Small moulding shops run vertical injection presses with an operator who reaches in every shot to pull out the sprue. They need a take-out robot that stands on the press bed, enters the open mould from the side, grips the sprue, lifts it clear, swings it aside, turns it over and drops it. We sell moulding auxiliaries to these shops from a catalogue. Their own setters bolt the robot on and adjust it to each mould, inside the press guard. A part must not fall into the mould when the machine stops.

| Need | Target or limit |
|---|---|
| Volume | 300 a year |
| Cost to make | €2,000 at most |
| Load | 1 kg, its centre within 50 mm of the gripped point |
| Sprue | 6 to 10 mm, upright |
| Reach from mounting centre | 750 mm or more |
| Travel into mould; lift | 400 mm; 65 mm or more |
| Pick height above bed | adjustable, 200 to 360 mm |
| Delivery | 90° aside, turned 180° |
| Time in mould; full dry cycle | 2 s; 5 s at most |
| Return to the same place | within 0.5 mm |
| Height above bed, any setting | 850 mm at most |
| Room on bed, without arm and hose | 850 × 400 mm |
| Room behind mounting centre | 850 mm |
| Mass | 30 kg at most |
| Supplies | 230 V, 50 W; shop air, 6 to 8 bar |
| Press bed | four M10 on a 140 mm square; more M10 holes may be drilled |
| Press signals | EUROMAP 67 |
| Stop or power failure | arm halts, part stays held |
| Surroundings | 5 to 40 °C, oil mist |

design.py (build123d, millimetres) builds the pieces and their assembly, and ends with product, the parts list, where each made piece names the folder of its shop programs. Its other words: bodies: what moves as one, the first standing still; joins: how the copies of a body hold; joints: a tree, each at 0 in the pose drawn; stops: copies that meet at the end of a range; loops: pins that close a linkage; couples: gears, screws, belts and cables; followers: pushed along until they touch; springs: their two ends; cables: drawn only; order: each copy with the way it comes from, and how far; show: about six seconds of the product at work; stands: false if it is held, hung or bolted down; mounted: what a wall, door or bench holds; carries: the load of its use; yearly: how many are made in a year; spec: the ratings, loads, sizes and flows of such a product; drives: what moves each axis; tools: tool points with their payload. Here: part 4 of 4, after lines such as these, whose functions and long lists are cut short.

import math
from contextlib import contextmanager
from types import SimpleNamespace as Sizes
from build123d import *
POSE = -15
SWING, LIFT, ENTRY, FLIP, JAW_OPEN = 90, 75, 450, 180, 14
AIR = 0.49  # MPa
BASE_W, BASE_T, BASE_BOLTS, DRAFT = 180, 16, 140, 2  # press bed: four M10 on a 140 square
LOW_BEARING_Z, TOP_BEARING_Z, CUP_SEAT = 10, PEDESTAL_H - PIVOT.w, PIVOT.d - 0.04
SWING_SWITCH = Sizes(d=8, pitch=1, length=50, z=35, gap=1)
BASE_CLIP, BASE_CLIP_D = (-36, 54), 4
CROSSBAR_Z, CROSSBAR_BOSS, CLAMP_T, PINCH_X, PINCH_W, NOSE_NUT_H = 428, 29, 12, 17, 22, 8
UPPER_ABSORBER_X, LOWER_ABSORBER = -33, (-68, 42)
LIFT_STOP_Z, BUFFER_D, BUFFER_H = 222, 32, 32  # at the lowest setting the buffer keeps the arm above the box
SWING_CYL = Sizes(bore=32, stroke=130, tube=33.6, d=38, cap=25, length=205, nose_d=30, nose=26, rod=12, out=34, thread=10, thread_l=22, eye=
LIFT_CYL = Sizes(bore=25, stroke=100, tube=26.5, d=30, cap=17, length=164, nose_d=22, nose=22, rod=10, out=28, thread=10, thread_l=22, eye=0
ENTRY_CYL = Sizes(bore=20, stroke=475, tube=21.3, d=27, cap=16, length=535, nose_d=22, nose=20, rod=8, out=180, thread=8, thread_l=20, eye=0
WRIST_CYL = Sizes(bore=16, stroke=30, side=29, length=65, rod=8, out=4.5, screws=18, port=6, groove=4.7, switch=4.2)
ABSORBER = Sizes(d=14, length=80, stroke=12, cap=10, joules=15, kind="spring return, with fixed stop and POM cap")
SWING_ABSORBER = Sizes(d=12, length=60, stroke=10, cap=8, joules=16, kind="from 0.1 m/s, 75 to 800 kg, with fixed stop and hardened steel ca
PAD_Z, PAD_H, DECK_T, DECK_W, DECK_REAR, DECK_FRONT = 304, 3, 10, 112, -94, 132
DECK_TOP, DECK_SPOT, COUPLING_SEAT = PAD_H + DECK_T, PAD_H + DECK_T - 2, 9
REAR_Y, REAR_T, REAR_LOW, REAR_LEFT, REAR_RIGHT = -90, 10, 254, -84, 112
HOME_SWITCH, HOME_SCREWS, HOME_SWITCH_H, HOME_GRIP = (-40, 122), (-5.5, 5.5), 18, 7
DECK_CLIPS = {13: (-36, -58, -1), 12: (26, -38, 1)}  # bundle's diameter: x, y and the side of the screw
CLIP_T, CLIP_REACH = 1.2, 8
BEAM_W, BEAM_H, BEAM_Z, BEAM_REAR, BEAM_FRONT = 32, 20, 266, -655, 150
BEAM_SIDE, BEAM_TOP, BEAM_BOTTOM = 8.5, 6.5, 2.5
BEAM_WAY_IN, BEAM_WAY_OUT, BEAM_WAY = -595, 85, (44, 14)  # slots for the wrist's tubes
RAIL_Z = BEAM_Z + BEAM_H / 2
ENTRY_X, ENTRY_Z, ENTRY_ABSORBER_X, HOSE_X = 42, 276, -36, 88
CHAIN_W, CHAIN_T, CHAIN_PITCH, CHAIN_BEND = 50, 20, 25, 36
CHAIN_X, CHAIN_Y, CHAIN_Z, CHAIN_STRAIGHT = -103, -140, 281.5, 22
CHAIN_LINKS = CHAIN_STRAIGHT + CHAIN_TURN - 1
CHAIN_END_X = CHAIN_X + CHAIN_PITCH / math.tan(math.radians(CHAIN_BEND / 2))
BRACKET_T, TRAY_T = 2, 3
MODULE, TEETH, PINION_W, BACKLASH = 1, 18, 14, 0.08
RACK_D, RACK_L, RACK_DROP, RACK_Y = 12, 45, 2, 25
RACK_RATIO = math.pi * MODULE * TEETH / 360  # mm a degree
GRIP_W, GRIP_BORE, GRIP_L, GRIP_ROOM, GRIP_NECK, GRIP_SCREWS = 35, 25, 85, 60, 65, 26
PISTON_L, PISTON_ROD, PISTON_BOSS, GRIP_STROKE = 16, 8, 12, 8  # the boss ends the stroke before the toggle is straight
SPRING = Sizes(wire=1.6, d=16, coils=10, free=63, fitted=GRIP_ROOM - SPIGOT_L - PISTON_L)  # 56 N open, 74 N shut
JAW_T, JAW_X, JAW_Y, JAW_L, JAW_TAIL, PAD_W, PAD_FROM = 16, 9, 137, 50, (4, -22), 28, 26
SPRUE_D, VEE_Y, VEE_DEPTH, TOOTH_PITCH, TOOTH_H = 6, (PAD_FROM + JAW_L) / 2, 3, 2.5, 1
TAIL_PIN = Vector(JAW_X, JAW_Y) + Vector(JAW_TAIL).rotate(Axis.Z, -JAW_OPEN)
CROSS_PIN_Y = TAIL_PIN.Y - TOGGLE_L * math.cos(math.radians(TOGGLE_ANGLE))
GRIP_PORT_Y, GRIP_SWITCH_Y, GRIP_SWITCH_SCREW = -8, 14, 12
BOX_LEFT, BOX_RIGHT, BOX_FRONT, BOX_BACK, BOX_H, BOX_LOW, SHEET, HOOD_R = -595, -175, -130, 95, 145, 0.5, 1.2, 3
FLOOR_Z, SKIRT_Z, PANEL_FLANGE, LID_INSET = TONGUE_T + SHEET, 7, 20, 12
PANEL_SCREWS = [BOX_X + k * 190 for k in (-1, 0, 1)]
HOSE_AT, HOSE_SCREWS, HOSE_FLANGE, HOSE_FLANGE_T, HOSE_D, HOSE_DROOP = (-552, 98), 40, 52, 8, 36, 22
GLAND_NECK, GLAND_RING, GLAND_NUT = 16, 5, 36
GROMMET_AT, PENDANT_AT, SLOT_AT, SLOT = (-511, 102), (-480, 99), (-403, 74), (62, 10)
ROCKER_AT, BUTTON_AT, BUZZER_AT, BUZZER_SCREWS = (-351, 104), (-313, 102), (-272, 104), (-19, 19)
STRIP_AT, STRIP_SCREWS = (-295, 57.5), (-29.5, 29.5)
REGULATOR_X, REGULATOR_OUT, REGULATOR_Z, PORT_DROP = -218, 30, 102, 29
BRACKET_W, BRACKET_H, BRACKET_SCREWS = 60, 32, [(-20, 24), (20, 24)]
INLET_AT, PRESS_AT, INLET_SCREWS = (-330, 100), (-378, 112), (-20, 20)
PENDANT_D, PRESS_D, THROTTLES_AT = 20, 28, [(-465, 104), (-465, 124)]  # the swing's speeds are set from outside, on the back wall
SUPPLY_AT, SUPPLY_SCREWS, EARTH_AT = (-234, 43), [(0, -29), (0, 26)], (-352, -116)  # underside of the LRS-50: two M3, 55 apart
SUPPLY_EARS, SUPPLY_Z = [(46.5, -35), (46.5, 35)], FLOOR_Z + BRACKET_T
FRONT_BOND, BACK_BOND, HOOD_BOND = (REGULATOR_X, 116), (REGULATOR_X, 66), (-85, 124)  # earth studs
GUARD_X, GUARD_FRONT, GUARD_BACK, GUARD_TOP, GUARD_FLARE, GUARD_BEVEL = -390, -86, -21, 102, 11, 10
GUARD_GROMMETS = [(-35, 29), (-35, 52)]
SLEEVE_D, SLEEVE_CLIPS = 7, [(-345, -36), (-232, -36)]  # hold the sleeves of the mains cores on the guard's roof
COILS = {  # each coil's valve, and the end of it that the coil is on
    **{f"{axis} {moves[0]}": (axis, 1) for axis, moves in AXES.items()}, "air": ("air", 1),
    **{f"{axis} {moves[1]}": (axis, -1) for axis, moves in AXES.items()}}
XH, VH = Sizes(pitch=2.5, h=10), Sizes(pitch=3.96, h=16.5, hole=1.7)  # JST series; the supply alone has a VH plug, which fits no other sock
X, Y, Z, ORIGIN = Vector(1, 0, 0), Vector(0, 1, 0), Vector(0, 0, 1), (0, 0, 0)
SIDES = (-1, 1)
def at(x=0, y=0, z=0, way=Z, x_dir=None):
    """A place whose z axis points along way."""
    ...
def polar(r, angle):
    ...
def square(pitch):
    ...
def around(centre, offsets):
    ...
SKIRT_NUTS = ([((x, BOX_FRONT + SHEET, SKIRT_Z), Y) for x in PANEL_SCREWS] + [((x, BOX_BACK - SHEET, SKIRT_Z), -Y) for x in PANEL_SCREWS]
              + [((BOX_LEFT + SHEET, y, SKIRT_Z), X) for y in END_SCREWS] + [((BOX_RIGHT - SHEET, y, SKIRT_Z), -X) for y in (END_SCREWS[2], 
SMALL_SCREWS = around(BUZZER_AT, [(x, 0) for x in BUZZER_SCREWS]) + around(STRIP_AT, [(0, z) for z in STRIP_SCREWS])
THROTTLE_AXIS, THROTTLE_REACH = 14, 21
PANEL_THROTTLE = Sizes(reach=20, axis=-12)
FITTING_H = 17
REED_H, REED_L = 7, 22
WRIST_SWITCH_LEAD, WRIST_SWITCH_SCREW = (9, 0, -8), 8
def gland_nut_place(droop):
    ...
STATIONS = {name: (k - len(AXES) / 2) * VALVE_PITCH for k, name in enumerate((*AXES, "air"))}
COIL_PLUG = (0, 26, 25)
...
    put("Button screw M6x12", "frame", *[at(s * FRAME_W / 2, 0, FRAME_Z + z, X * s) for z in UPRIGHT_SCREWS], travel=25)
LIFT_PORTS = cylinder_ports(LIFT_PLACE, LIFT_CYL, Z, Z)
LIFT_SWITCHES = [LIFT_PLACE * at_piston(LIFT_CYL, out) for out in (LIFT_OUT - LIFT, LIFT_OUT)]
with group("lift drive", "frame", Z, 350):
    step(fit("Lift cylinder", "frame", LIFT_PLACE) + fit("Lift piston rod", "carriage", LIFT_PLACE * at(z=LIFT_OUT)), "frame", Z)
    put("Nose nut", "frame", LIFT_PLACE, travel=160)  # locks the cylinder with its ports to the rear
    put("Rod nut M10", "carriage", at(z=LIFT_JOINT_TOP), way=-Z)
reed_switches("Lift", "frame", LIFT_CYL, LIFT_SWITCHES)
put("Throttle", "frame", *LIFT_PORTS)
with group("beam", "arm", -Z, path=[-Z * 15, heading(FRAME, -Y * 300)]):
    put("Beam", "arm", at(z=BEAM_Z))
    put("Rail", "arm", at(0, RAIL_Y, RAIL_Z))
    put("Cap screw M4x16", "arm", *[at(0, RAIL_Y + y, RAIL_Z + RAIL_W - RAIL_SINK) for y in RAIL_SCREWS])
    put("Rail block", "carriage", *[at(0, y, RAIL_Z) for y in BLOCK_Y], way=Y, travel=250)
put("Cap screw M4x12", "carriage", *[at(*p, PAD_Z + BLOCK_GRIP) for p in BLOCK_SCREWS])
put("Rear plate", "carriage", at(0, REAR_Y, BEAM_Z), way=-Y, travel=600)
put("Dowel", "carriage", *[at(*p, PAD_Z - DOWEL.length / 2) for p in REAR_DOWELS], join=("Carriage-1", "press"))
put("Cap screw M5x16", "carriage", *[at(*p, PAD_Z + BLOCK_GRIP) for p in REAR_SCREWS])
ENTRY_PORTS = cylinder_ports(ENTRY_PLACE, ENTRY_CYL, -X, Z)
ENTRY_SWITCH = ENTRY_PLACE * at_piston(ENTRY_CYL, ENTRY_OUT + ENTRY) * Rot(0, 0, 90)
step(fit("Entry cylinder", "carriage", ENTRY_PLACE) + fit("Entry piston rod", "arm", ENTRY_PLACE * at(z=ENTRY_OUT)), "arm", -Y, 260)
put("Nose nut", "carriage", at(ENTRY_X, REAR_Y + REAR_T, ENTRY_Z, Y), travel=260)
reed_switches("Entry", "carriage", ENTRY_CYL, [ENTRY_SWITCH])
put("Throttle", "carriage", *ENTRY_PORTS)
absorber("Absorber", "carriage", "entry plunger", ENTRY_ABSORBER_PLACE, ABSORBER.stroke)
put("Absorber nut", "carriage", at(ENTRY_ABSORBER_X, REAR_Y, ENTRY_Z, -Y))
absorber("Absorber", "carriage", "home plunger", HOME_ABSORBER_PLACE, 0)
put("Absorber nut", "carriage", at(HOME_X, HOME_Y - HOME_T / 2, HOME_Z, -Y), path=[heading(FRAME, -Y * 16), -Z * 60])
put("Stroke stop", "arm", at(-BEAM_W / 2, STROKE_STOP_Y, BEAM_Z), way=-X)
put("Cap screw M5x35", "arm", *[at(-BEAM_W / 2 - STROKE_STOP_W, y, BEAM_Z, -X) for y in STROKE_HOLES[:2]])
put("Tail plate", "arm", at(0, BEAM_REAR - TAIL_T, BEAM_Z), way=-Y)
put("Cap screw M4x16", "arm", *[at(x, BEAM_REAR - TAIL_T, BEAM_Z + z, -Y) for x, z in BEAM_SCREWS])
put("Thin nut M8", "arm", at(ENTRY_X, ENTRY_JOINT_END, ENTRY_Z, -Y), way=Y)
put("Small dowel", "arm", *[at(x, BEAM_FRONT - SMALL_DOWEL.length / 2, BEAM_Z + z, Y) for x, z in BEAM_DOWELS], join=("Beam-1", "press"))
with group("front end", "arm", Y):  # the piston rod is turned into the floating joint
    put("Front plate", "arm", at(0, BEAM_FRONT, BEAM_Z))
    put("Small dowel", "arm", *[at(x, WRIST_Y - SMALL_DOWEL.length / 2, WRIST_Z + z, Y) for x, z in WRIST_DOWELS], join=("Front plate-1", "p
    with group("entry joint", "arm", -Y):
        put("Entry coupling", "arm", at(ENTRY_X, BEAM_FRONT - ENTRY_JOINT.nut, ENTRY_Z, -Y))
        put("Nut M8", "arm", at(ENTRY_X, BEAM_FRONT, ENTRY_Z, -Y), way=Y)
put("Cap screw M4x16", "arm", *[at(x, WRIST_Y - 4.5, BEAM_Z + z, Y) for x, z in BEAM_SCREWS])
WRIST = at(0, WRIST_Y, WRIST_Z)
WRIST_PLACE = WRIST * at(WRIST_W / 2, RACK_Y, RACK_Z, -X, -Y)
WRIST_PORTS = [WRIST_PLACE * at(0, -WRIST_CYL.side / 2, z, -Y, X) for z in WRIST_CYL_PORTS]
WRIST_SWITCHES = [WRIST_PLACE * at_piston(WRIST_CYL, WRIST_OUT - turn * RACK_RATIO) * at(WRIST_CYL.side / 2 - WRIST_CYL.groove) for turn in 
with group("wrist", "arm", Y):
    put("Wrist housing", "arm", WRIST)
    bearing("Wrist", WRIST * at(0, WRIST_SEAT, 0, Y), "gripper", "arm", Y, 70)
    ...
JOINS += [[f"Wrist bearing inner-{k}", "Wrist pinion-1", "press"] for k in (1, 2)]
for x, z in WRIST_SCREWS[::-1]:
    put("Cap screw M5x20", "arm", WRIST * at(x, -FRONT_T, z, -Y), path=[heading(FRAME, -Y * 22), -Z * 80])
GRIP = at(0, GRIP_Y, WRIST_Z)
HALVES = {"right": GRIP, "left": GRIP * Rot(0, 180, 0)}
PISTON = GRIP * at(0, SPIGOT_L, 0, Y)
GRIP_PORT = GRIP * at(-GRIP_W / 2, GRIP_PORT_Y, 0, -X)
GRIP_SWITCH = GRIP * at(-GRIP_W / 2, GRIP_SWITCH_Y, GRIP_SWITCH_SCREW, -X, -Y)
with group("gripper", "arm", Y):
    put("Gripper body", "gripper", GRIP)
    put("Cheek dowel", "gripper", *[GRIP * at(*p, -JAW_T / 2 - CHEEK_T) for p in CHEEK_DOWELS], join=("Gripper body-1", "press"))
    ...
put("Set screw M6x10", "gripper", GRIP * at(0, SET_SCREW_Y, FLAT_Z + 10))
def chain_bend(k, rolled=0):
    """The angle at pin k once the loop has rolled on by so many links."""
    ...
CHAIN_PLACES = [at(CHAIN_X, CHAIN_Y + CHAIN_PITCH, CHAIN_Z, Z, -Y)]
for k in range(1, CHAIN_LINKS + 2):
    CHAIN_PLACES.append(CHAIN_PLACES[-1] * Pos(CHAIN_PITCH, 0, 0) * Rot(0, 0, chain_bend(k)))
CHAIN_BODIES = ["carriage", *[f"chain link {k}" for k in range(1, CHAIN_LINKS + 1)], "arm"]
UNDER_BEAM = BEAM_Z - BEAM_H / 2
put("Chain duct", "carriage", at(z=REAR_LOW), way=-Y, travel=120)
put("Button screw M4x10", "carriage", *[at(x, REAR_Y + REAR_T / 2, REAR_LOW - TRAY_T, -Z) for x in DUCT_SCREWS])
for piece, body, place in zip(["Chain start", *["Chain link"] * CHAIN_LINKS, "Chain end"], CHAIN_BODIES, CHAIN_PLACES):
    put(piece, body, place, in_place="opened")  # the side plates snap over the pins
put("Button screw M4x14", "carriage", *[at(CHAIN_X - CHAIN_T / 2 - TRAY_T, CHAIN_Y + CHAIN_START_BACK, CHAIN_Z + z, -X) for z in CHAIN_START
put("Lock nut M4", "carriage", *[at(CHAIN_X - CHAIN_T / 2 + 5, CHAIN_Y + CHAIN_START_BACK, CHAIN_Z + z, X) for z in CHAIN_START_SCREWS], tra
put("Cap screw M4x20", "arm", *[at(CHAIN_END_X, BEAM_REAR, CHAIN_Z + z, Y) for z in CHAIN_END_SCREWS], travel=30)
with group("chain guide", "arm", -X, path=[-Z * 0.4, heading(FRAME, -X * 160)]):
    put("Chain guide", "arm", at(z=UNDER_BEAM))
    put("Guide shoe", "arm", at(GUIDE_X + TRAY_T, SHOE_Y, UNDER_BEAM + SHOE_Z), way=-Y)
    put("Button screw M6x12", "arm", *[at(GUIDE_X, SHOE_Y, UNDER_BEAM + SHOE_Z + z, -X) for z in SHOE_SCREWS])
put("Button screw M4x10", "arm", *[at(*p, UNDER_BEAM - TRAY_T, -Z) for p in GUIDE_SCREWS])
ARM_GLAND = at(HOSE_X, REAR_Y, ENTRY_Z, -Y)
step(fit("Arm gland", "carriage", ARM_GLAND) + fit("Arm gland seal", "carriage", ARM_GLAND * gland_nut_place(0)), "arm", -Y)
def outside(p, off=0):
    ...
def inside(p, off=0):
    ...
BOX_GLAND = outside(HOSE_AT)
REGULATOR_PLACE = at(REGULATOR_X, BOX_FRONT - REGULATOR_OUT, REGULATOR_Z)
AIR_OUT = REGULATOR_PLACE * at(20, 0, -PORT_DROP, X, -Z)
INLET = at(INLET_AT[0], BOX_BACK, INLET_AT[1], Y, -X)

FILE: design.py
PRESS_SOCKET = at(PRESS_AT[0], BOX_BACK - SHEET, PRESS_AT[1], Y, -X)
PANEL_THROTTLES = [at(x, BOX_BACK - SHEET, z, Y) for x, z in THROTTLES_AT]
BONDS = [inside(FRONT_BOND), at(BACK_BOND[0], BOX_BACK - SHEET, BACK_BOND[1], -Y), at(BOX_RIGHT - SHEET, *HOOD_BOND, -X, -Y)]

with group("front wall", "base", -Y):
    put("Front panel", "base", at(0, BOX_FRONT))
    put("Clinch nut", "base", *[at(x, BOX_FRONT + LID_INSET, BOX_H - 2 * SHEET, -Z) for x in PANEL_SCREWS],
        *map(inside, around((REGULATOR_X, REGULATOR_Z), BRACKET_SCREWS)),
        travel=8, join=("Front panel-1", "press"))
    earth_point("Front panel-1", BONDS[0])
    put("Hose flange", "base", inside(HOSE_AT))
    put("Pan screw M4x8", "base", *map(outside, around(HOSE_AT, square(HOSE_SCREWS))))
    step(fit("Box gland", "base", BOX_GLAND) + fit("Box gland seal", "base", BOX_GLAND * gland_nut_place(HOSE_DROOP)), "base", -Y)
    put("Grommet", "base", outside(GROMMET_AT))
    put("Cable tie", "base", inside(GROMMET_AT, 2), in_place="tied")  # takes the pull of the switch leads
    put("Pendant socket", "base", outside(PENDANT_AT, -SHEET), way=Y)
    put("Socket nut", "base", outside(PENDANT_AT))
    put("Bridging plug", "base", outside(PENDANT_AT, 11 - SHEET))  # closes both stop channels while the setter's pendant is unplugged
    step(fit("Mains switch", "base", outside(ROCKER_AT)) + fit("Mains rocker", "base", outside(ROCKER_AT)), "base", -Y)
    put("Stop button", "base", outside(BUTTON_AT))
    put("Button nut", "base", inside(BUTTON_AT))
    put("Buzzer", "base", inside(BUZZER_AT))
    put("Terminal strip", "base", inside(STRIP_AT))
    put("Pan screw M3x8", "base", *map(outside, SMALL_SCREWS))
    put("Nut M3", "base", *[inside(p, 2) for p in SMALL_SCREWS])
    put("Regulator bracket", "base", at(REGULATOR_X, BOX_FRONT, REGULATOR_Z), way=-Y)
    put("Pan screw M4x6", "base", *[outside(p, BRACKET_T) for p in around((REGULATOR_X, REGULATOR_Z), BRACKET_SCREWS)])
    step([fit(piece, "base", REGULATOR_PLACE)[0] for piece in ("Regulator", "Regulator bonnet", "Regulator bowl", "Regulator drain")]
         + fit("Regulator gauge", "base", REGULATOR_PLACE * at(0, -20, -GAUGE_DROP, -Y)), "base", -Z)
    put("Regulator nut", "base", REGULATOR_PLACE * at(z=BRACKET_T))
    put("Supply elbow", "base", AIR_OUT)
JOINS.append(["Mains switch-1", "Front panel-1", "snap"])
with group("back wall", "base", Y):
    put("Back panel", "base", at(0, BOX_BACK))
    put("Clinch nut", "base", *[at(x, BOX_BACK - LID_INSET, BOX_H - 2 * SHEET, -Z) for x in PANEL_SCREWS], travel=8, join=("Back panel-1", "press"))
    earth_point("Back panel-1", BONDS[1])
    put("Press socket", "base", PRESS_SOCKET, way=-Y)
    put("Press socket nut", "base", PRESS_SOCKET * at(z=SHEET))
    put("Panel throttle", "base", *PANEL_THROTTLES, way=-Y)
    put("Throttle nut", "base", *[place * at(z=SHEET) for place in PANEL_THROTTLES])
    put("Mains inlet", "base", INLET)
    put("Pan screw M3x8", "base", *[INLET * at(x, 0, 3) for x in INLET_SCREWS])
    put("Nut M3", "base", *[INLET * at(x, 0, -SHEET, -Z) for x in INLET_SCREWS])
with group("hood", "base", Z, 150):
    put("Hood", "base", at())
    earth_point("Hood-1", BONDS[2])
put("Pan screw M4x6", "base", *[at(*(Vector(p) - way * SHEET), -way) for p, way in SKIRT_NUTS],
    *[at(x, y, BOX_H) for x in PANEL_SCREWS for y in (BOX_FRONT + LID_INSET, BOX_BACK - LID_INSET)], travel=20)


# ---------------------------------------------------------------- tubes and leads

CABLES = []


def on(body, *stops):
    """Places (x, y, z, heading) that a line passes on one body."""
    return [(body, Vector(x, y, z), Vector(way).normalized()) for x, y, z, way in stops]


def leave(body, place, p=ORIGIN, way=Z):
    return [(body, point(place, p), heading(place, way))]


def enter(body, place, p=ORIGIN, way=Z):
    return leave(body, place, p, -way)


def lane(route, left, up=0):
    """One line of a bundle, beside and above the bundle's middle."""
    side, stops = -X if route[0][2] == Z else Z.cross(route[0][2]), []
    for body, p, way in route:
        if stops and stops[-1][2].get_angle(way) > 0.01:
            side = side.rotate(Axis(ORIGIN, stops[-1][2].cross(way)), stops[-1][2].get_angle(way))
        side = side.normalized()
        stops.append((body, p + side * left + way.cross(side) * up, way))
    return stops


def back(route):
    return [(body, p, -way) for body, p, way in route[::-1]]


def line(d, colour, stops):
    CABLES.append({"d": d, "finish": f"{colour} plastic", "through": [[body, point(datum(body), p), heading(datum(body), way)] for body, p, way in stops]})


def outlet(valve, s):
    return leave("base", OUTLETS[valve, s], (0, 0, FITTING_H))


def throttle(body, place):
    return enter(body, place, (THROTTLE_REACH, 0, THROTTLE_AXIS), X)


def socket(name, pin=0):
    series = VH if name == "supply" else XH
    return leave("base", SOCKET_PLACES[name], (series.pitch / 2 * pin, 0, series.h))


def reed(body, place, c, s):
    return enter(body, place, (c.tube / 2 + REED_H / 2, 0, s * REED_L / 2), Z * s)


def through_clip(d):
    x, y, _ = DECK_CLIPS[d]
    return on("carriage", *[(x - 6 * s, y, PAD_Z + DECK_TOP + CLIP_T + d / 2, -X) for s in SIDES])


# Air. A valve's coil on the +y side feeds its outlet -1, the other its outlet 1. Without current all five valves spring to their closed middle:
# every axis halts where it is and the jaws keep their part, while the air valve shuts off the supply and vents the manifold.
# The pilots keep their air: before service, with the stop pressed and the supply still coupled, the hand overrides let out the air that is shut in.
HOSE_SEAT, HOSE_MOUTH = (0, 0, GLAND_RING + 12), (0, 0, GLAND_RING + GLAND_NUT + 4)
HOSE = (leave("base", BOX_GLAND * gland_nut_place(HOSE_DROOP), HOSE_SEAT) + leave("base", BOX_GLAND * gland_nut_place(HOSE_DROOP), HOSE_MOUTH)
        + on("base", (-611, -511, 39, (0.5, -0.87, -0.13)), (-311, -562, 81, (0.94, 0.14, 0.3))) + on("carriage", (92, -299, 239, (0.05, 0.96, 0.3)))
        + enter("carriage", ARM_GLAND * gland_nut_place(0), HOSE_MOUTH) + enter("carriage", ARM_GLAND * gland_nut_place(0), HOSE_SEAT))
IN_HOSE = leave("base", BOX_GLAND, (0, 0, -12)) + leave("base", BOX_GLAND, (0, 0, 6)) + HOSE[1:-1] + enter("carriage", ARM_GLAND, (0, 0, -REAR_T))
LIFT_LOOP = through_clip(12) + on("carriage", (-48, -40, 360, Z)) + on("frame", (-8, -41, 406, (0.8, 0, 0.6)))
IN_BEAM = BEAM_Z + (BEAM_BOTTOM - BEAM_TOP) / 2
IN_CHAIN = (through_clip(13) + on("carriage", (-92, -72, 304, (-0.55, -0.5, -0.67)), (CHAIN_X + 2, -112, CHAIN_Z, -Y))
            + [stop for body, place in zip(CHAIN_BODIES[1:], CHAIN_PLACES[1:]) for stop in leave(body, place, (CHAIN_PITCH / 2, 0, 0), X)]
            + on("arm", (CHAIN_END_X, BEAM_REAR - 4, CHAIN_Z, Y), (-10, -621, 284, (0.55, 0.83, -0.1)), (0, BEAM_WAY_IN, RAIL_Z - 3.5, (0, 0.87, -0.5)),
                 (0, BEAM_WAY_IN + 30, IN_BEAM, Y), (0, BEAM_WAY_OUT - 28, IN_BEAM, Y), (0, BEAM_WAY_OUT, UNDER_BEAM + 1, (0, 0.87, -0.5))))
WRIST_LOOP = (on("arm", (-22, 124, 246, (-0.7, 0.7, 0)), (-57, 156, 258, (-0.3, 0.75, 0.6)), (-50, 180, 307, (0.55, 0.3, 0.78)), (-20, 208, 324, Y))
              + on("gripper", (-52, 240, 292, -Z)))
line(HOSE_D, "black", HOSE)
LOW_WAY, HIGH_WAY = (on("base", (GUARD_X + 5, *p, -X), (GUARD_X - 4, *p, -X)) for p in GUARD_GROMMETS)
line(8, "#8fb4e0", leave("base", AIR_OUT, (22, 0, 16), X)
     + on("base", (-160, -128, 18, (0.5, 0.85, 0)), (-147, -76, 24, (0, 1, 0.1)), (-182, -42, 24, -X)) + lane(LOW_WAY, 0, -2.1) + enter("base", AIR_IN, (0, 0, FITTING_H)))
for s, place, port, over, under in ((1, PANEL_THROTTLES[0], SWING_PORTS[1], (-492, 8, 112, (-0.4, 1, 0)), []),
                                    (-1, PANEL_THROTTLES[1], SWING_PORTS[0], (-491, -2, 124, (-0.3, 1, 0)), [(-310, -36, 48, (1, -0.1, -0.1))])):
    x, y, z = point(place, (0, 0, PANEL_THROTTLE.axis))
    line(6, "black", outlet("swing", s) + on("base", over, (x - 44, y - 24, z, Y), (x - PANEL_THROTTLE.reach, y, z, X)))
    line(6, "black", on("base", (x + PANEL_THROTTLE.reach, y, z, X), (x + 44, y - 24, z, -Y), (-424, -6, z - 32, (0, -1, -0.8))) + lane(back(HIGH_WAY), 0, -3.05 * s)
         + on("base", *under) + enter("swing barrel", port, (20, 0, 14), X))
for valve, s, d, left, up, rest in (
        ("lift", -1, 6, 5.4, -3.1, on("carriage", (80, -50, 300, (-0.15, 0.1, 1))) + lane(LIFT_LOOP[:-1], 3) + throttle("frame", LIFT_PORTS[0])),
        ("lift", 1, 6, 0, -6.2, on("carriage", (86, -47, 299, (-0.15, 0.1, 1)), (56, -37, 326, (-1, 0.1, 0)))
         + lane(LIFT_LOOP, -3) + on("frame", (28, -30, 486, Z)) + throttle("frame", LIFT_PORTS[1])),
        ("entry", 1, 6, -5.4, 3.1,
         on("carriage", (121, -50, 287, (1, 0, 0.15)), (150, -79, 294, (0, -1, 0.15)), (121, -108, 302, (-1, 0, 0.1))) + throttle("carriage", ENTRY_PORTS[0])),
        ("entry", -1, 6, -5.4, -3.1,
         on("carriage", (96, -48, 307, Z), (92, -80, 337, (-0.2, -1, 0)), (44, -240, 292, -Y), (ENTRY_X, -520, 291, -Y)) + throttle("carriage", ENTRY_PORTS[1])),
        ("wrist", -1, 4, 5.4, 3.1, on("carriage", (80, -59, 301, Z), (58, -63, 321, -X)) + lane(IN_CHAIN, 2.1, -2.1)
         + on("arm", (26, 124, 246, (0.7, 0.7, 0)), (48, 152, 256, (0.2, 0.9, 0.3))) + enter("arm", WRIST_PORTS[0], (18, 0, 12), X)),
        ("wrist", 1, 4, 0, 6.2, on("carriage", (86, -59, 303, Z), (62, -64, 325, -X)) + lane(IN_CHAIN, 2.1, 2.1)
         + on("arm", (30, 118, 249, (0.85, 0.5, 0))) + enter("arm", WRIST_PORTS[1], (18, 0, 12), X)),
        ("grip", -1, 4, 0, 0, on("carriage", (86, -54, 300, Z), (62, -58, 321, -X)) + lane(IN_CHAIN, -2.1, -2.1)
         + lane(WRIST_LOOP, 0, -2.1) + enter("gripper", GRIP_PORT, (0, 0, FITTING_H)))):
    start = OUTLETS[valve, s].position
    over = on("base", (start.X + (HOSE_AT[0] - start.X) / 5, start.Y - 28 - 2 * s, 114 + 4 * s, ((HOSE_AT[0] - start.X) / 80, -1, 0)))
    line(d, "black", outlet(valve, s) + over + lane(IN_HOSE, left, up) + rest)

# Switch leads: seven are taped along the outside of the hose
BY_HOSE = (on("base", (-428, -48, 120, (-0.8, -0.6, 0)), (GROMMET_AT[0], BOX_FRONT + 10, GROMMET_AT[1], -Y), (GROMMET_AT[0], BOX_FRONT - 8, GROMMET_AT[1], -Y),
              (-506, -205, 94, (0, -0.9, -0.4)), (-522, -280, 50, (-0.4, -0.85, -0.25))) + lane(HOSE, 24)[2:5])
ON_DECK = on("carriage", (61, -165, 298, (-0.1, 0.75, 0.65)), (56, -95, 333, (-0.3, 1, 0)))
TO_WRIST = on("arm", (34, 116, 243, (0.85, 0.5, 0)), (72, 146, 266, (0.3, 0.6, 0.7)))
for k, (name, d, shared, rest) in enumerate((
        ("flipped", 2.6, ON_DECK, lane(IN_CHAIN, -4.9) + lane(TO_WRIST, -1.4) + enter("arm", WRIST_SWITCHES[1], WRIST_SWITCH_LEAD, X)),
        ("grip", 3.5, ON_DECK, lane(IN_CHAIN, -2.1, 2.1) + lane(WRIST_LOOP[:-1], 0, 2.1)
         + on("gripper", (-38, 230, 300, (0, 0.3, -1))) + enter("gripper", GRIP_SWITCH, (11, -GRIP_SWITCH_SCREW, 3), Vector(1, 0.7, 0.5).normalized())),
        ("home", 3.5, [], on("carriage", (40, -140, 252, (-0.2, 1, -0.2)), (28, -60, 249, Y), (24, 5, 246, (-0.2, 1, -0.15)), (-8, 48, 232, (-0.6, 0.7, -0.35)),
                             (-40, 78, 212, (-0.6, 0.8, 0)), (-54, 93, 245, Z), (-52, 94, 275, Z), (HOME_SWITCH[0] - 4, HOME_SWITCH[1] - 9, PAD_Z - 9, Y))),
        ("entered", 3.5, [], on("carriage", (56, -176, 286, (-0.55, 0.7, 0.4))) + reed("carriage", ENTRY_SWITCH, ENTRY_CYL, -1)),
        ("up", 3.5, ON_DECK, on("carriage", (58, -58, 332, Y)) + lane(LIFT_LOOP, 0, 3.8) + on("frame", (28, -22, 486, Z)) + reed("frame", LIFT_SWITCHES[0], LIFT_CYL, 1)),
        ("down", 3.5, ON_DECK, on("carriage", (62, -58, 330, (0, 1, -0.2))) + lane(LIFT_LOOP, 0, -3.8) + on("frame", (26, -24, 455, Z))
         + reed("frame", LIFT_SWITCHES[1], LIFT_CYL, 1)),
        ("level", 2.6, ON_DECK, lane(IN_CHAIN, 4.9) + lane(TO_WRIST, 1.4) + enter("arm", WRIST_SWITCHES[0], WRIST_SWITCH_LEAD, X)))):
    x, y, _ = SOCKET_PLACES[f"{name} switch"].position
    line(d, "black", socket(f"{name} switch") + on("base", (x, y, 84, Z)) + lane(BY_HOSE + shared, *polar(3.55 * (k > 0), 60 * (k - 1))) + rest)
TO_GUARD = on("base", (-345, -31, 33, X), (-170, -29, 33, X))
for s, name, place, rest in (
        (-1, "swung in", SWING_SWITCHES[0], on("base", (-147, -54, 33, (0.1, -1, 0)), (-132, -70, 34, X))),
        (1, "swung out", SWING_SWITCHES[1], on("base", (-132, -6, 20, (0.8, 0.6, 0)), *[(BASE_CLIP[0] + 6 * k, BASE_CLIP[1], BASE_T + CLIP_T + BASE_CLIP_D / 2, X) for k in SIDES],
                                               (70, 52, 22, X), (92, 76, 30, (0, 1, 0.3))))):
    line(3.5, "black", socket(f"{name} switch") + on("base", (-350, -14, 62 - 2 * s, -X), (-396, -12, 46 - 2 * s, (-1, 0, -0.2)), (-411 + s, -23, 39, (0, -1, -0.5)))
         + lane(back(LOW_WAY), 1.8 * s, 3.6) + lane(TO_GUARD, 1.8 * s) + rest + enter("base", place, (0, 0, -SWING_SWITCH.length), -Z))

# 24 V pairs, and the sheathed leads to the stop button, the buzzer and the two round sockets
TERMINALS = {name: (SUPPLY_AT[0] + 9.5 * k, SUPPLY_AT[1] - 47, SUPPLY_Z + 13) for k, name in enumerate(("plus", "minus", "earth", "neutral", "live"), -2)}


def terminal(name):
    x, y, z = TERMINALS[name]
    return on("base", (x, y - 12, z + 12, -Z), (x, y, z, Y))


for s, colour, pole in ((-1, "red", "plus"), (1, "blue", "minus")):
    for k, (name, (valve, side)) in enumerate(COILS.items()):
        x, y, z = point(COIL_PLACES[name], COIL_PLUG)
        rise = z + 14 - STATIONS[valve] / 10
        over = [(-446, 68 - 8 * k, rise, -X)] if side > 0 else [(-437, -20, 102 - 5 * k, -Y), (-452, y + 4, rise - 2, -X)]
        line(1.6, colour, socket(f"{name} coil", s) + lane(on("base", *over), -0.8 * s) + enter("base", COIL_PLACES[name], Vector(COIL_PLUG) + X * 2 * s, Y))
    line(2, colour, socket("supply", s) + on("base", (-270 + 2 * s, -2 + 2 * s, 62 + 2 * s, (0.75, -0.65, 0))) + terminal(pole))
line(5, "grey", socket("stop") + on("base", (-304, -32, 112, (-0.2, -1, 0))) + enter("base", outside(BUTTON_AT), (0, 5, -26), -Z))
line(3.5, "grey", socket("buzzer") + on("base", (-278, -25, 110, -Y)) + enter("base", inside(BUZZER_AT), (0, -4, 14)))
line(6, "grey", socket("pendant") + on("base", (-398, 50, 88, (-0.3, -0.7, 0.65)), (-428, -35, 134, (-0.5, -1, 0))) + enter("base", outside(PENDANT_AT, -SHEET), (0, 0, -10), -Z))
for s, name, x in ((-1, "press", -350), (1, "press safety", -338)):
    line(6, "grey", socket(name) + on("base", (x + 8 + 4 * s, 60, 62, (-0.3, -1, 0.3)), (x - 14, 38 - 2 * s, 90, (-0.5, 0, 1))) + enter("base", PRESS_SOCKET, (-3.2 * s, 0, -10), -Z))

# Mains: inlet, two-pole switch, terminal strip, power supply; the tabs take fully insulated receptacles
# The cores cross the box in two clipped sleeves, outside the cylinder's guard
# Floor, panels and hood each have an earth stud on bare metal; the hood's wire is slack, so that it lifts off
STRIP, TAG_END, GREEN = inside(STRIP_AT), (-14, 0, 3), "#7fb32a"
IN_CLIP = [on("base", *[(x, y + 6 * k * s, GUARD_TOP + CLIP_T + SLEEVE_D / 2, Y * s) for k in SIDES]) for (x, y), s in zip(SLEEVE_CLIPS, SIDES)]
TO_SWITCH = on("base", (-331, 40, 108, -Y)) + IN_CLIP[0] + on("base", (-350, -76, 107, -Y))
TO_SUPPLY = on("base", (-246, -120, 80, Z), (-238, -94, 109, (0.15, 1, 0))) + IN_CLIP[1] + on("base", (-224, -6, 82, -Z))
for sleeve_way in (TO_SWITCH, TO_SUPPLY):
    line(SLEEVE_D, "black", sleeve_way)
for s, colour, name in ((-1, "brown", "live"), (1, "blue", "neutral")):
    line(2.4, colour, leave("base", INLET, (-7 * s, 3, -30), -Z) + lane(TO_SWITCH, 1.25 * s, -0.7) + enter("base", outside(ROCKER_AT), (5.5 * s, 0, -26), -Z))
    line(2.4, colour, leave("base", outside(ROCKER_AT), (5.5 * s, -10.4, -23), -Y) + enter("base", STRIP, (-9, STRIP_WAYS[name], 8), -X))
    line(2.4, colour, leave("base", STRIP, (9, STRIP_WAYS[name], 8), X) + lane(TO_SUPPLY, 1.25 * s) + terminal(name))
line(2.4, GREEN, leave("base", INLET, (0, 7, -30), -Z) + lane(TO_SWITCH, 0, 1.4) + on("base", (-370, -104, 98, (-0.2, -0.4, -1)), (-380, -116, 32, -Z))
     + enter("base", EARTH, TAG_END, -X))
line(2.4, GREEN, leave("base", INLET, (0, 7, -30), -Z) + on("base", (-312, 50, 108, X)) + enter("base", BONDS[1], TAG_END, -X))
line(2.4, GREEN, leave("base", BONDS[1], TAG_END, -X) + on("base", (-244, 76, 64, -Y), (TERMINALS["earth"][0], -2, 57, -Y)) + terminal("earth"))
line(2.4, GREEN, leave("base", EARTH, TAG_END, -X) + on("base", (-380, -120, 32, Z), (-355, -122, 127, X), (-262, -121, 126, X)) + enter("base", BONDS[0], TAG_END, -X))
line(2.4, GREEN, leave("base", BONDS[0], TAG_END, -X) + on("base", (-250, -108, 122, (-0.5, 0.85, 0.2)), (-290, -66, 130, Y), (-255, -40, 132, X))
     + enter("base", BONDS[2], TAG_END, -X))



def joint(name, kind, on, moves, place, axis, span=None, **more):
    place = datum(moves) * place
    return {"name": name, "type": kind, "on": on, "moves": moves, "at": place.position, "axis": heading(place, axis), **({"range": span} if span else {}), **more}


HOME, OUT = -POSE, -POSE - SWING
JOINTS = [
    joint("swing", "hinge", "base", "frame", at(z=TOP_BEARING_Z), Z, [OUT, HOME]),
    joint("lift", "slide", "frame", "carriage", at(z=PAD_Z), Z, [0, LIFT]),
    joint("entry", "slide", "carriage", "arm", at(z=RAIL_Z), Y, [0, ENTRY]),
    joint("wrist", "hinge", "arm", "gripper", WRIST * at(0, RACK_Y), Y, [0, FLIP]),
    joint("grip", "slide", "gripper", "piston", PISTON, Z, [0, GRIP_STROKE]),
    joint("swing anchor", "hinge", "base", "swing barrel", at(), Z),
    joint("swing stroke", "slide", "swing barrel", "swing rod", SWING_PLACE, Z, [-SWING_OUT, SWING_CYL.stroke - SWING_OUT]),
    joint("wrist stroke", "slide", "arm", "rack", WRIST_PLACE, -Z, [0, FLIP * RACK_RATIO]),
    *[joint(f"{side} jaw", "hinge", "gripper", f"{side} jaw", half * at(JAW_X, JAW_Y), Z) for side, half in HALVES.items()],
    *[joint(f"{side} toggle", "hinge", "piston", f"{side} toggle", half * at(0, CROSS_PIN_Y), Z) for side, half in HALVES.items()],
    joint("lower absorber", "slide", "carriage", "lower plunger", LOWER_ABSORBER_PLACE, Z, [0, ABSORBER.stroke]),
    joint("upper absorber", "slide", "frame", "upper plunger", UPPER_ABSORBER_PLACE, Z, [-ABSORBER.stroke, 0]),
    joint("entry absorber", "slide", "carriage", "entry plunger", ENTRY_ABSORBER_PLACE, Z, [-ABSORBER.stroke, 0]),
    joint("home absorber", "slide", "carriage", "home plunger", HOME_ABSORBER_PLACE, Z, [0, ABSORBER.stroke]),
    *[joint(f"{end} absorber", "slide", "base", f"{end} plunger", place, Z, [-SWING_ABSORBER.stroke, 0]) for end, place in SWING_ABSORBERS.items()],
    *[joint(f"chain {k}", "hinge", CHAIN_BODIES[k - 1], CHAIN_BODIES[k], CHAIN_PLACES[k], Z, [-2 - chain_bend(k), CHAIN_BEND + 2 - chain_bend(k)], limp=True)
      for k in range(1, CHAIN_LINKS + 1)]]
END_STOPS = {"lower": ("lift", 0, ["Absorber plunger-1", "Lift stop-1"]), "upper": ("lift", LIFT, ["Absorber plunger-2", "Cap screw M8x10-1"]),
             "entry": ("entry", ENTRY, ["Absorber plunger-3", "Stroke stop-1"]), "home": ("entry", 0, ["Absorber plunger-4", "Front plate-1"]),
             "swing in": ("swing", HOME, ["Swing absorber plunger-1", "Swing dog-1"]), "swing out": ("swing", OUT, ["Swing absorber plunger-2", "Swing dog-1"])}
SPRING_RATE = 81500 * SPRING.wire ** 4 / (8 * (SPRING.d - SPRING.wire) ** 3 * SPRING.coils)
SPRING_SHUT = SPRING_RATE * (SPRING.free - SPRING.fitted + GRIP_STROKE)  # N


def push(bore, rod=0, pressure=AIR):
    return pressure * math.pi * (bore ** 2 - rod ** 2) / 4


def drive(name, by, c, speed, lever=1):
    """Rated: the rod's side at the working pressure. Peak: the same at 0.59 MPa."""
    return {"joint": name, "by": [f"{by} cylinder-1", f"{by} piston rod-1"], "rated": round(push(c.bore, c.rod) * lever, 2),
            "peak": round(push(c.bore, c.rod, 0.59) * lever, 2), "speed": speed}


ROLLS = ENTRY // (2 * CHAIN_PITCH)

def reach(out):
    """The arm runs out or back; the chain's loop rolls on by a link for every two pitches."""
    return [{"move": {"entry": 2 * CHAIN_PITCH * n, **{f"chain {k}": chain_bend(k, n) - chain_bend(k) for k in range(CHAIN_STRAIGHT - ROLLS + 1, CHAIN_LINKS + 1)}},
             "seconds": 0.07, "steady": True}
            for n in (range(1, ROLLS + 1) if out else range(ROLLS - 1, -1, -1))]


SHOW = [{"move": {"swing": HOME - 0.5, "lift": LIFT}, "seconds": 0.5}, *reach(True), {"move": {"lift": 0}, "seconds": 0.35},
        {"move": {"grip": GRIP_STROKE}, "seconds": 0.25},
        {"move": {"lift": LIFT}, "seconds": 0.35}, *reach(False), {"move": {"swing": OUT + 0.5}, "seconds": 0.9}, *reach(True), {"move": {"wrist": FLIP}, "seconds": 0.5},
        {"move": {"grip": 0}, "seconds": 0.25}, *reach(False), {"move": {"swing": 0, "lift": 0, "wrist": 0}, "seconds": 0.8}]

if __name__ == "__main__":
    SHAPES = {name: maker() for name, maker in MAKERS.items()}

    def copies(name):
        return [place * SHAPES[name] for place in PLACES[name]]

    assembly = Compound(children=[
        *copies("Base"),  # Base
        *copies("Pivot shaft"),  # Pivot shaft
        *copies("Pivot cover"),  # Pivot cover
        *copies("Shaft cap"),  # Shaft cap
        *copies("Stop block"),  # Stop block
        *copies("Anchor post"),  # Anchor post
        *copies("Frame foot"),  # Frame foot
        *copies("Frame top"),  # Frame top
        *copies("Upright"),  # Upright
        *copies("Guide rod"),  # Guide rod
        *copies("Crank plate"),  # Crank plate
        *copies("Crank spacer"),  # Crank spacer
        *copies("Crossbar"),  # Crossbar
        *copies("Lift stop"),  # Lift stop
        *copies("Buffer"),  # Buffer
        *copies("Carriage"),  # Carriage
        *copies("Home block"),  # Home block
        *copies("Rear plate"),  # Rear plate
        *copies("Chain duct"),  # Chain duct
        *copies("Beam"),  # Beam
        *copies("Front plate"),  # Front plate
        *copies("Tail plate"),  # Tail plate
        *copies("Stroke stop"),  # Stroke stop
        *copies("Chain guide"),  # Chain guide
        *copies("Guide shoe"),  # Guide shoe
        *copies("Wrist housing"),  # Wrist housing
        *copies("Wrist cover"),  # Wrist cover
        *copies("Wrist pinion"),  # Wrist pinion
        *copies("Wrist rack"),  # Wrist rack
        *copies("Stop collar"),  # Stop collar
        *copies("Gripper adapter"),  # Gripper adapter
        *copies("Gripper body"),  # Gripper body
        *copies("Gripper piston"),  # Gripper piston
        *copies("Gripper spring"),  # Gripper spring
        *copies("Crosshead"),  # Crosshead
        *copies("Toggle link"),  # Toggle link
        *copies("Jaw"),  # Jaw
        *copies("Gripper cheek"),  # Gripper cheek
        *copies("Jaw pin"),  # Jaw pin
        *copies("Box floor"),  # Box floor
        *copies("Cylinder guard"),  # Cylinder guard
        *copies("Supply plate"),  # Supply plate
        *copies("Hood"),  # Hood
        *copies("Front panel"),  # Front panel
        *copies("Back panel"),  # Back panel
        *copies("Hose flange"),  # Hose flange
        *copies("Regulator bracket"),  # Regulator bracket
        *copies("Control board"),  # Control board
        *copies("Cap screw M3x30"),  # Cap screw M3x30
        *copies("Cap screw M3x70"),  # Cap screw M3x70
        *copies("Cap screw M4x12"),  # Cap screw M4x12
        *copies("Cap screw M4x16"),  # Cap screw M4x16
        *copies("Cap screw M4x20"),  # Cap screw M4x20
        *copies("Cap screw M4x30"),  # Cap screw M4x30
        *copies("Cap screw M5x16"),  # Cap screw M5x16
        *copies("Cap screw M5x20"),  # Cap screw M5x20
        *copies("Cap screw M5x35"),  # Cap screw M5x35
        *copies("Cap screw M5x50"),  # Cap screw M5x50
        *copies("Cap screw M8x10"),  # Cap screw M8x10
        *copies("Cap screw M8x20"),  # Cap screw M8x20
        *copies("Cap screw M8x30"),  # Cap screw M8x30
        *copies("Button screw M3x10"),  # Button screw M3x10
        *copies("Button screw M4x10"),  # Button screw M4x10
        *copies("Button screw M4x14"),  # Button screw M4x14
        *copies("Button screw M5x12"),  # Button screw M5x12
        *copies("Button screw M6x12"),  # Button screw M6x12
        *copies("Pan screw M3x5"),  # Pan screw M3x5
        *copies("Pan screw M3x6"),  # Pan screw M3x6
        *copies("Pan screw M3x8"),  # Pan screw M3x8
        *copies("Pan screw M4x6"),  # Pan screw M4x6
        *copies("Pan screw M4x8"),  # Pan screw M4x8
        *copies("Sunk screw M3x10"),  # Sunk screw M3x10
        *copies("Sunk screw M4x12"),  # Sunk screw M4x12
        *copies("Sunk screw M8x20"),  # Sunk screw M8x20
        *copies("Hexagon bolt M10x60"),  # Hexagon bolt M10x60
        *copies("Set screw M2.5x4"),  # Set screw M2.5x4
        *copies("Set screw M6x10"),  # Set screw M6x10
        *copies("Set screw M6x16"),  # Set screw M6x16
        *copies("Nut M3"),  # Nut M3
        *copies("Nut M4"),  # Nut M4
        *copies("Nut M8"),  # Nut M8
        *copies("Thin nut M6"),  # Thin nut M6
        *copies("Thin nut M8"),  # Thin nut M8
        *copies("Lock nut M3"),  # Lock nut M3
        *copies("Lock nut M4"),  # Lock nut M4
        *copies("Lock nut M10"),  # Lock nut M10
        *copies("Rod nut M10"),  # Rod nut M10
        *copies("Washer M10"),  # Washer M10
        *copies("Clinch nut"),  # Clinch nut
        *copies("Standoff"),  # Standoff
        *copies("Earth stud"),  # Earth stud
        *copies("Swing dog"),  # Swing dog
        *copies("Toggle pin"),  # Toggle pin
        *copies("Cheek dowel"),  # Cheek dowel
        *copies("Dowel"),  # Dowel
        *copies("Small dowel"),  # Small dowel
        *copies("Anchor clip"),  # Anchor clip
        *copies("Jaw clip"),  # Jaw clip
        *copies("Piston seal"),  # Piston seal
        *copies("Adapter seal"),  # Adapter seal
        *copies("Piston magnet"),  # Piston magnet
        *copies("Pivot bearing inner"),  # Pivot bearing inner
        *copies("Pivot bearing outer"),  # Pivot bearing outer
        *copies("Pivot circlip"),  # Pivot circlip
        *copies("Pivot seal"),  # Pivot seal
        *copies("Sealing cap"),  # Sealing cap
        *copies("Wrist bearing inner"),  # Wrist bearing inner
        *copies("Wrist bearing outer"),  # Wrist bearing outer
        *copies("Absorber nut"),  # Absorber nut
        *copies("Nose nut"),  # Nose nut
        *copies("Socket nut"),  # Socket nut
        *copies("Button nut"),  # Button nut
        *copies("Swing absorber nut"),  # Swing absorber nut
        *copies("Switch nut"),  # Switch nut
        *copies("Press socket nut"),  # Press socket nut
        *copies("Throttle nut"),  # Throttle nut
        *copies("Shaft nut"),  # Shaft nut
        *copies("P-clip 4"),  # P-clip 4
        *copies("P-clip 7"),  # P-clip 7
        *copies("P-clip 13"),  # P-clip 13
        *copies("P-clip 12"),  # P-clip 12
        *copies("Cable tie"),  # Cable tie
        *copies("Ball bush"),  # Ball bush
        *copies("Bush circlip"),  # Bush circlip
        *copies("Swing cylinder"),  # Swing cylinder
        *copies("Swing piston rod"),  # Swing piston rod
        *copies("Lift cylinder"),  # Lift cylinder
        *copies("Lift piston rod"),  # Lift piston rod
        *copies("Entry cylinder"),  # Entry cylinder
        *copies("Entry piston rod"),  # Entry piston rod
        *copies("Wrist cylinder"),  # Wrist cylinder
        *copies("Wrist piston rod"),  # Wrist piston rod
        *copies("Rod end"),  # Rod end
        *copies("Rod end ball"),  # Rod end ball
        *copies("Lift coupling"),  # Lift coupling
        *copies("Entry coupling"),  # Entry coupling
        *copies("Absorber"),  # Absorber
        *copies("Absorber plunger"),  # Absorber plunger
        *copies("Swing absorber"),  # Swing absorber
        *copies("Swing absorber plunger"),  # Swing absorber plunger
        *copies("Rail"),  # Rail
        *copies("Rail block"),  # Rail block
        *copies("Chain link"),  # Chain link
        *copies("Chain start"),  # Chain start
        *copies("Chain end"),  # Chain end
        *copies("Box gland"),  # Box gland
        *copies("Box gland seal"),  # Box gland seal
        *copies("Arm gland"),  # Arm gland
        *copies("Arm gland seal"),  # Arm gland seal
        *copies("Grommet"),  # Grommet
        *copies("Throttle"),  # Throttle
        *copies("Panel throttle"),  # Panel throttle
        *copies("Swing elbow"),  # Swing elbow
        *copies("Wrist elbow"),  # Wrist elbow
        *copies("Supply elbow"),  # Supply elbow
        *copies("Fitting 6"),  # Fitting 6
        *copies("Fitting 4"),  # Fitting 4
        *copies("Supply fitting"),  # Supply fitting
        *copies("Gripper fitting"),  # Gripper fitting
        *copies("Port plug"),  # Port plug
        *copies("Silencer"),  # Silencer
        *copies("Manifold"),  # Manifold
        *copies("Valve"),  # Valve
        *copies("Air valve"),  # Air valve
        *copies("Valve coil"),  # Valve coil
        *copies("Regulator"),  # Regulator
        *copies("Regulator bonnet"),  # Regulator bonnet
        *copies("Regulator bowl"),  # Regulator bowl
        *copies("Regulator drain"),  # Regulator drain
        *copies("Regulator gauge"),  # Regulator gauge
        *copies("Regulator nut"),  # Regulator nut
        *copies("Lift switch band"),  # Lift switch band
        *copies("Entry switch band"),  # Entry switch band
        *copies("Reed switch"),  # Reed switch
        *copies("Wrist switch"),  # Wrist switch
        *copies("Swing switch"),  # Swing switch
        *copies("Grip switch"),  # Grip switch
        *copies("Home switch"),  # Home switch
        *copies("Mains switch"),  # Mains switch
        *copies("Mains rocker"),  # Mains rocker
        *copies("Stop button"),  # Stop button
        *copies("Pendant socket"),  # Pendant socket
        *copies("Press socket"),  # Press socket
        *copies("Bridging plug"),  # Bridging plug
        *copies("Mains inlet"),  # Mains inlet
        *copies("Buzzer"),  # Buzzer
        *copies("Terminal strip"),  # Terminal strip
        *copies("Power supply"),  # Power supply
        *copies("Terminal cover"),  # Terminal cover
        *copies("Toothed washer"),  # Toothed washer
        *copies("Earth tag"),  # Earth tag
        *copies("Board socket 2"),  # Board socket 2
        *copies("Board socket 3"),  # Board socket 3
        *copies("Board socket 4"),  # Board socket 4
        *copies("Board socket 9"),  # Board socket 9
        *copies("Board socket 10"),  # Board socket 10
        *copies("Board socket 12"),  # Board socket 12
        *copies("Supply socket"),  # Supply socket
    ])

product = {
    "name": "Vertical-arm take-out robot for injection moulding presses",
    "yearly": 300,
    "pieces": PIECES,
    "bodies": BODIES,
    "joins": JOINS,
    "joints": JOINTS,
    "stops": [*[{"joint": name, "at": end, "between": pair} for name, end, pair in END_STOPS.values()],
              {"joint": "wrist", "at": 0, "between": ["Wrist rack-1", "Set screw M6x16-1"]},
              {"joint": "wrist", "at": FLIP, "between": ["Stop collar-1", "Wrist cylinder-1"]},
              {"joint": "grip", "at": 0, "between": ["Gripper piston-1", "Gripper adapter-1"]},
              {"joint": "grip", "at": GRIP_STROKE, "between": ["Gripper piston-1", "Gripper body-1"]}],
    "loops": [{"between": ["swing rod", "frame"], "at": point(BED, BALL), "axis": Z},
              *[{"between": [f"{side} toggle", f"{side} jaw"], "at": point(FRAME * half, TAIL_PIN), "axis": Z} for side, half in HALVES.items()],
              {"between": CHAIN_BODIES[-2:], "at": point(FRAME * CHAIN_PLACES[-1]), "axis": Z}],
    "couples": [{"follows": "wrist stroke", "drive": "wrist", "ratio": RACK_RATIO, "between": ["Wrist rack-1", "Wrist pinion-1"]}],
    "followers": [{"joint": f"{title} absorber", "between": pair, "toward": 1} for title, (_, _, pair) in END_STOPS.items()],
    "springs": [{"copy": "Gripper spring-1", "from": ["gripper", point(FRAME * GRIP, (0, GRIP_ROOM, 0))], "to": ["piston", point(FRAME * PISTON, (0, 0, PISTON_L))]}],
    "drives": [drive("swing", "Swing", SWING_CYL, 120, SWING_LEVER / 1000), drive("lift", "Lift", LIFT_CYL, 300),
               drive("entry", "Entry", ENTRY_CYL, 1100),
               drive("wrist", "Wrist", WRIST_CYL, 450, MODULE * TEETH / 2000),
               {"joint": "grip", "by": ["Gripper body-1", "Gripper piston-1"], "rated": round(push(GRIP_BORE) - SPRING_SHUT),
                "peak": round(push(GRIP_BORE, 0, 0.59) - SPRING_SHUT), "speed": 70}],
    "tools": [{"on": "Gripper body-1", "at": point(FRAME * GRIP, (0, JAW_Y + VEE_Y, 0)), "payload_kg": 1}],

    # Rails. 230 V, 0.3 A: fused inlet, rocker switch, terminal strip, power supply; the earth goes from the inlet straight to the studs.
    #   24 V, 2.2 A: power supply to the board's "supply" socket, its only JST VH. 5 V, 0.1 A: regulator on the board.
    #   Valve rail, 24 V, 0.8 A in use and 1.5 A at most: through the stop relays K1 and K2, the start relay K3 and the guard relays K4 and K5, all force-guided.
    #   Air, 0.49 MPa: coupling, filter regulator, 8 mm tube, air valve, manifold; the pilots are fed ahead of the air valve, whose coil lies straight on the valve rail.
    # Stop: two channels through the button, the pendant and the press. K1 and K2 hold themselves, and come back only on a start pulse after both have dropped.
    # Ten coils of 3 W: MOSFETs Q1 to Q10, a pair from each "coil" socket. Buzzer: Q11. Permits to close, open and eject: K7 to K9 on the valve rail, Q12 to Q14.
    # The permit to close also passes K6, which only the home switch or the swung-out switch can pull in. K4 to K7 are read back.
    # Nine switches (grip, level, flipped, entered, up, down, home, swung out, swung in): optocouplers, a lead from each "switch" socket.
    # Press, with the signals of EUROMAP 67 (two channels each of stop in, stop out and guard; mould open, automatic, ejector, start; the permits): the 24-pin socket.
    # Pendant (RS-485, two stop channels, start): the 9-pin socket. It is a hand unit of its own; without it the bridging plug is on and the press gives the start.
    "cables": CABLES,
    "order": ORDER,
    "show": SHOW,
    "carries": [{"on": ["Jaw-1", "Jaw-2"], "newtons": 10}],
    "stands": False,
    "mounted": ["Base-1"],  # bolted to the press, inside its guard
    "spec": {"grams": 24000, "volts": 230, "watts": 50,
             "loads": [{"in": "Gripper body-1", "bar": 8},  # the highest supply pressure, and the absorbers' peak forces
                       {"on": "Anchor post-1", "newtons": round(push(SWING_CYL.bore, 0, 0.8)), "way": heading(STRUT, X), "at": STRUT.position},
                       *[{"on": copy, "newtons": newtons, "way": heading(place, -Z), "at": place.position} for copy, newtons, place in (
                           ("Swing absorber-1", 1100, BED * SWING_ABSORBERS["swing in"]), ("Absorber-3", 900, FRAME * ENTRY_ABSORBER_PLACE),
                           ("Absorber-4", 900, FRAME * HOME_ABSORBER_PLACE), ("Lift stop-1", 500, FRAME * at(*LOWER_ABSORBER, LIFT_STOP_Z + CLAMP_T)))]],
             "mates": [["Base-1", f"holes {BASE_BOLTS}"]],
             "flows": [{"of": "air", "bar": 10 * AIR, "in": point(FRAME * GRIP_PORT, (0, 0, 10)), "out": point(FRAME * PISTON, (0, 0, -2)), "bore": 2}]},
}
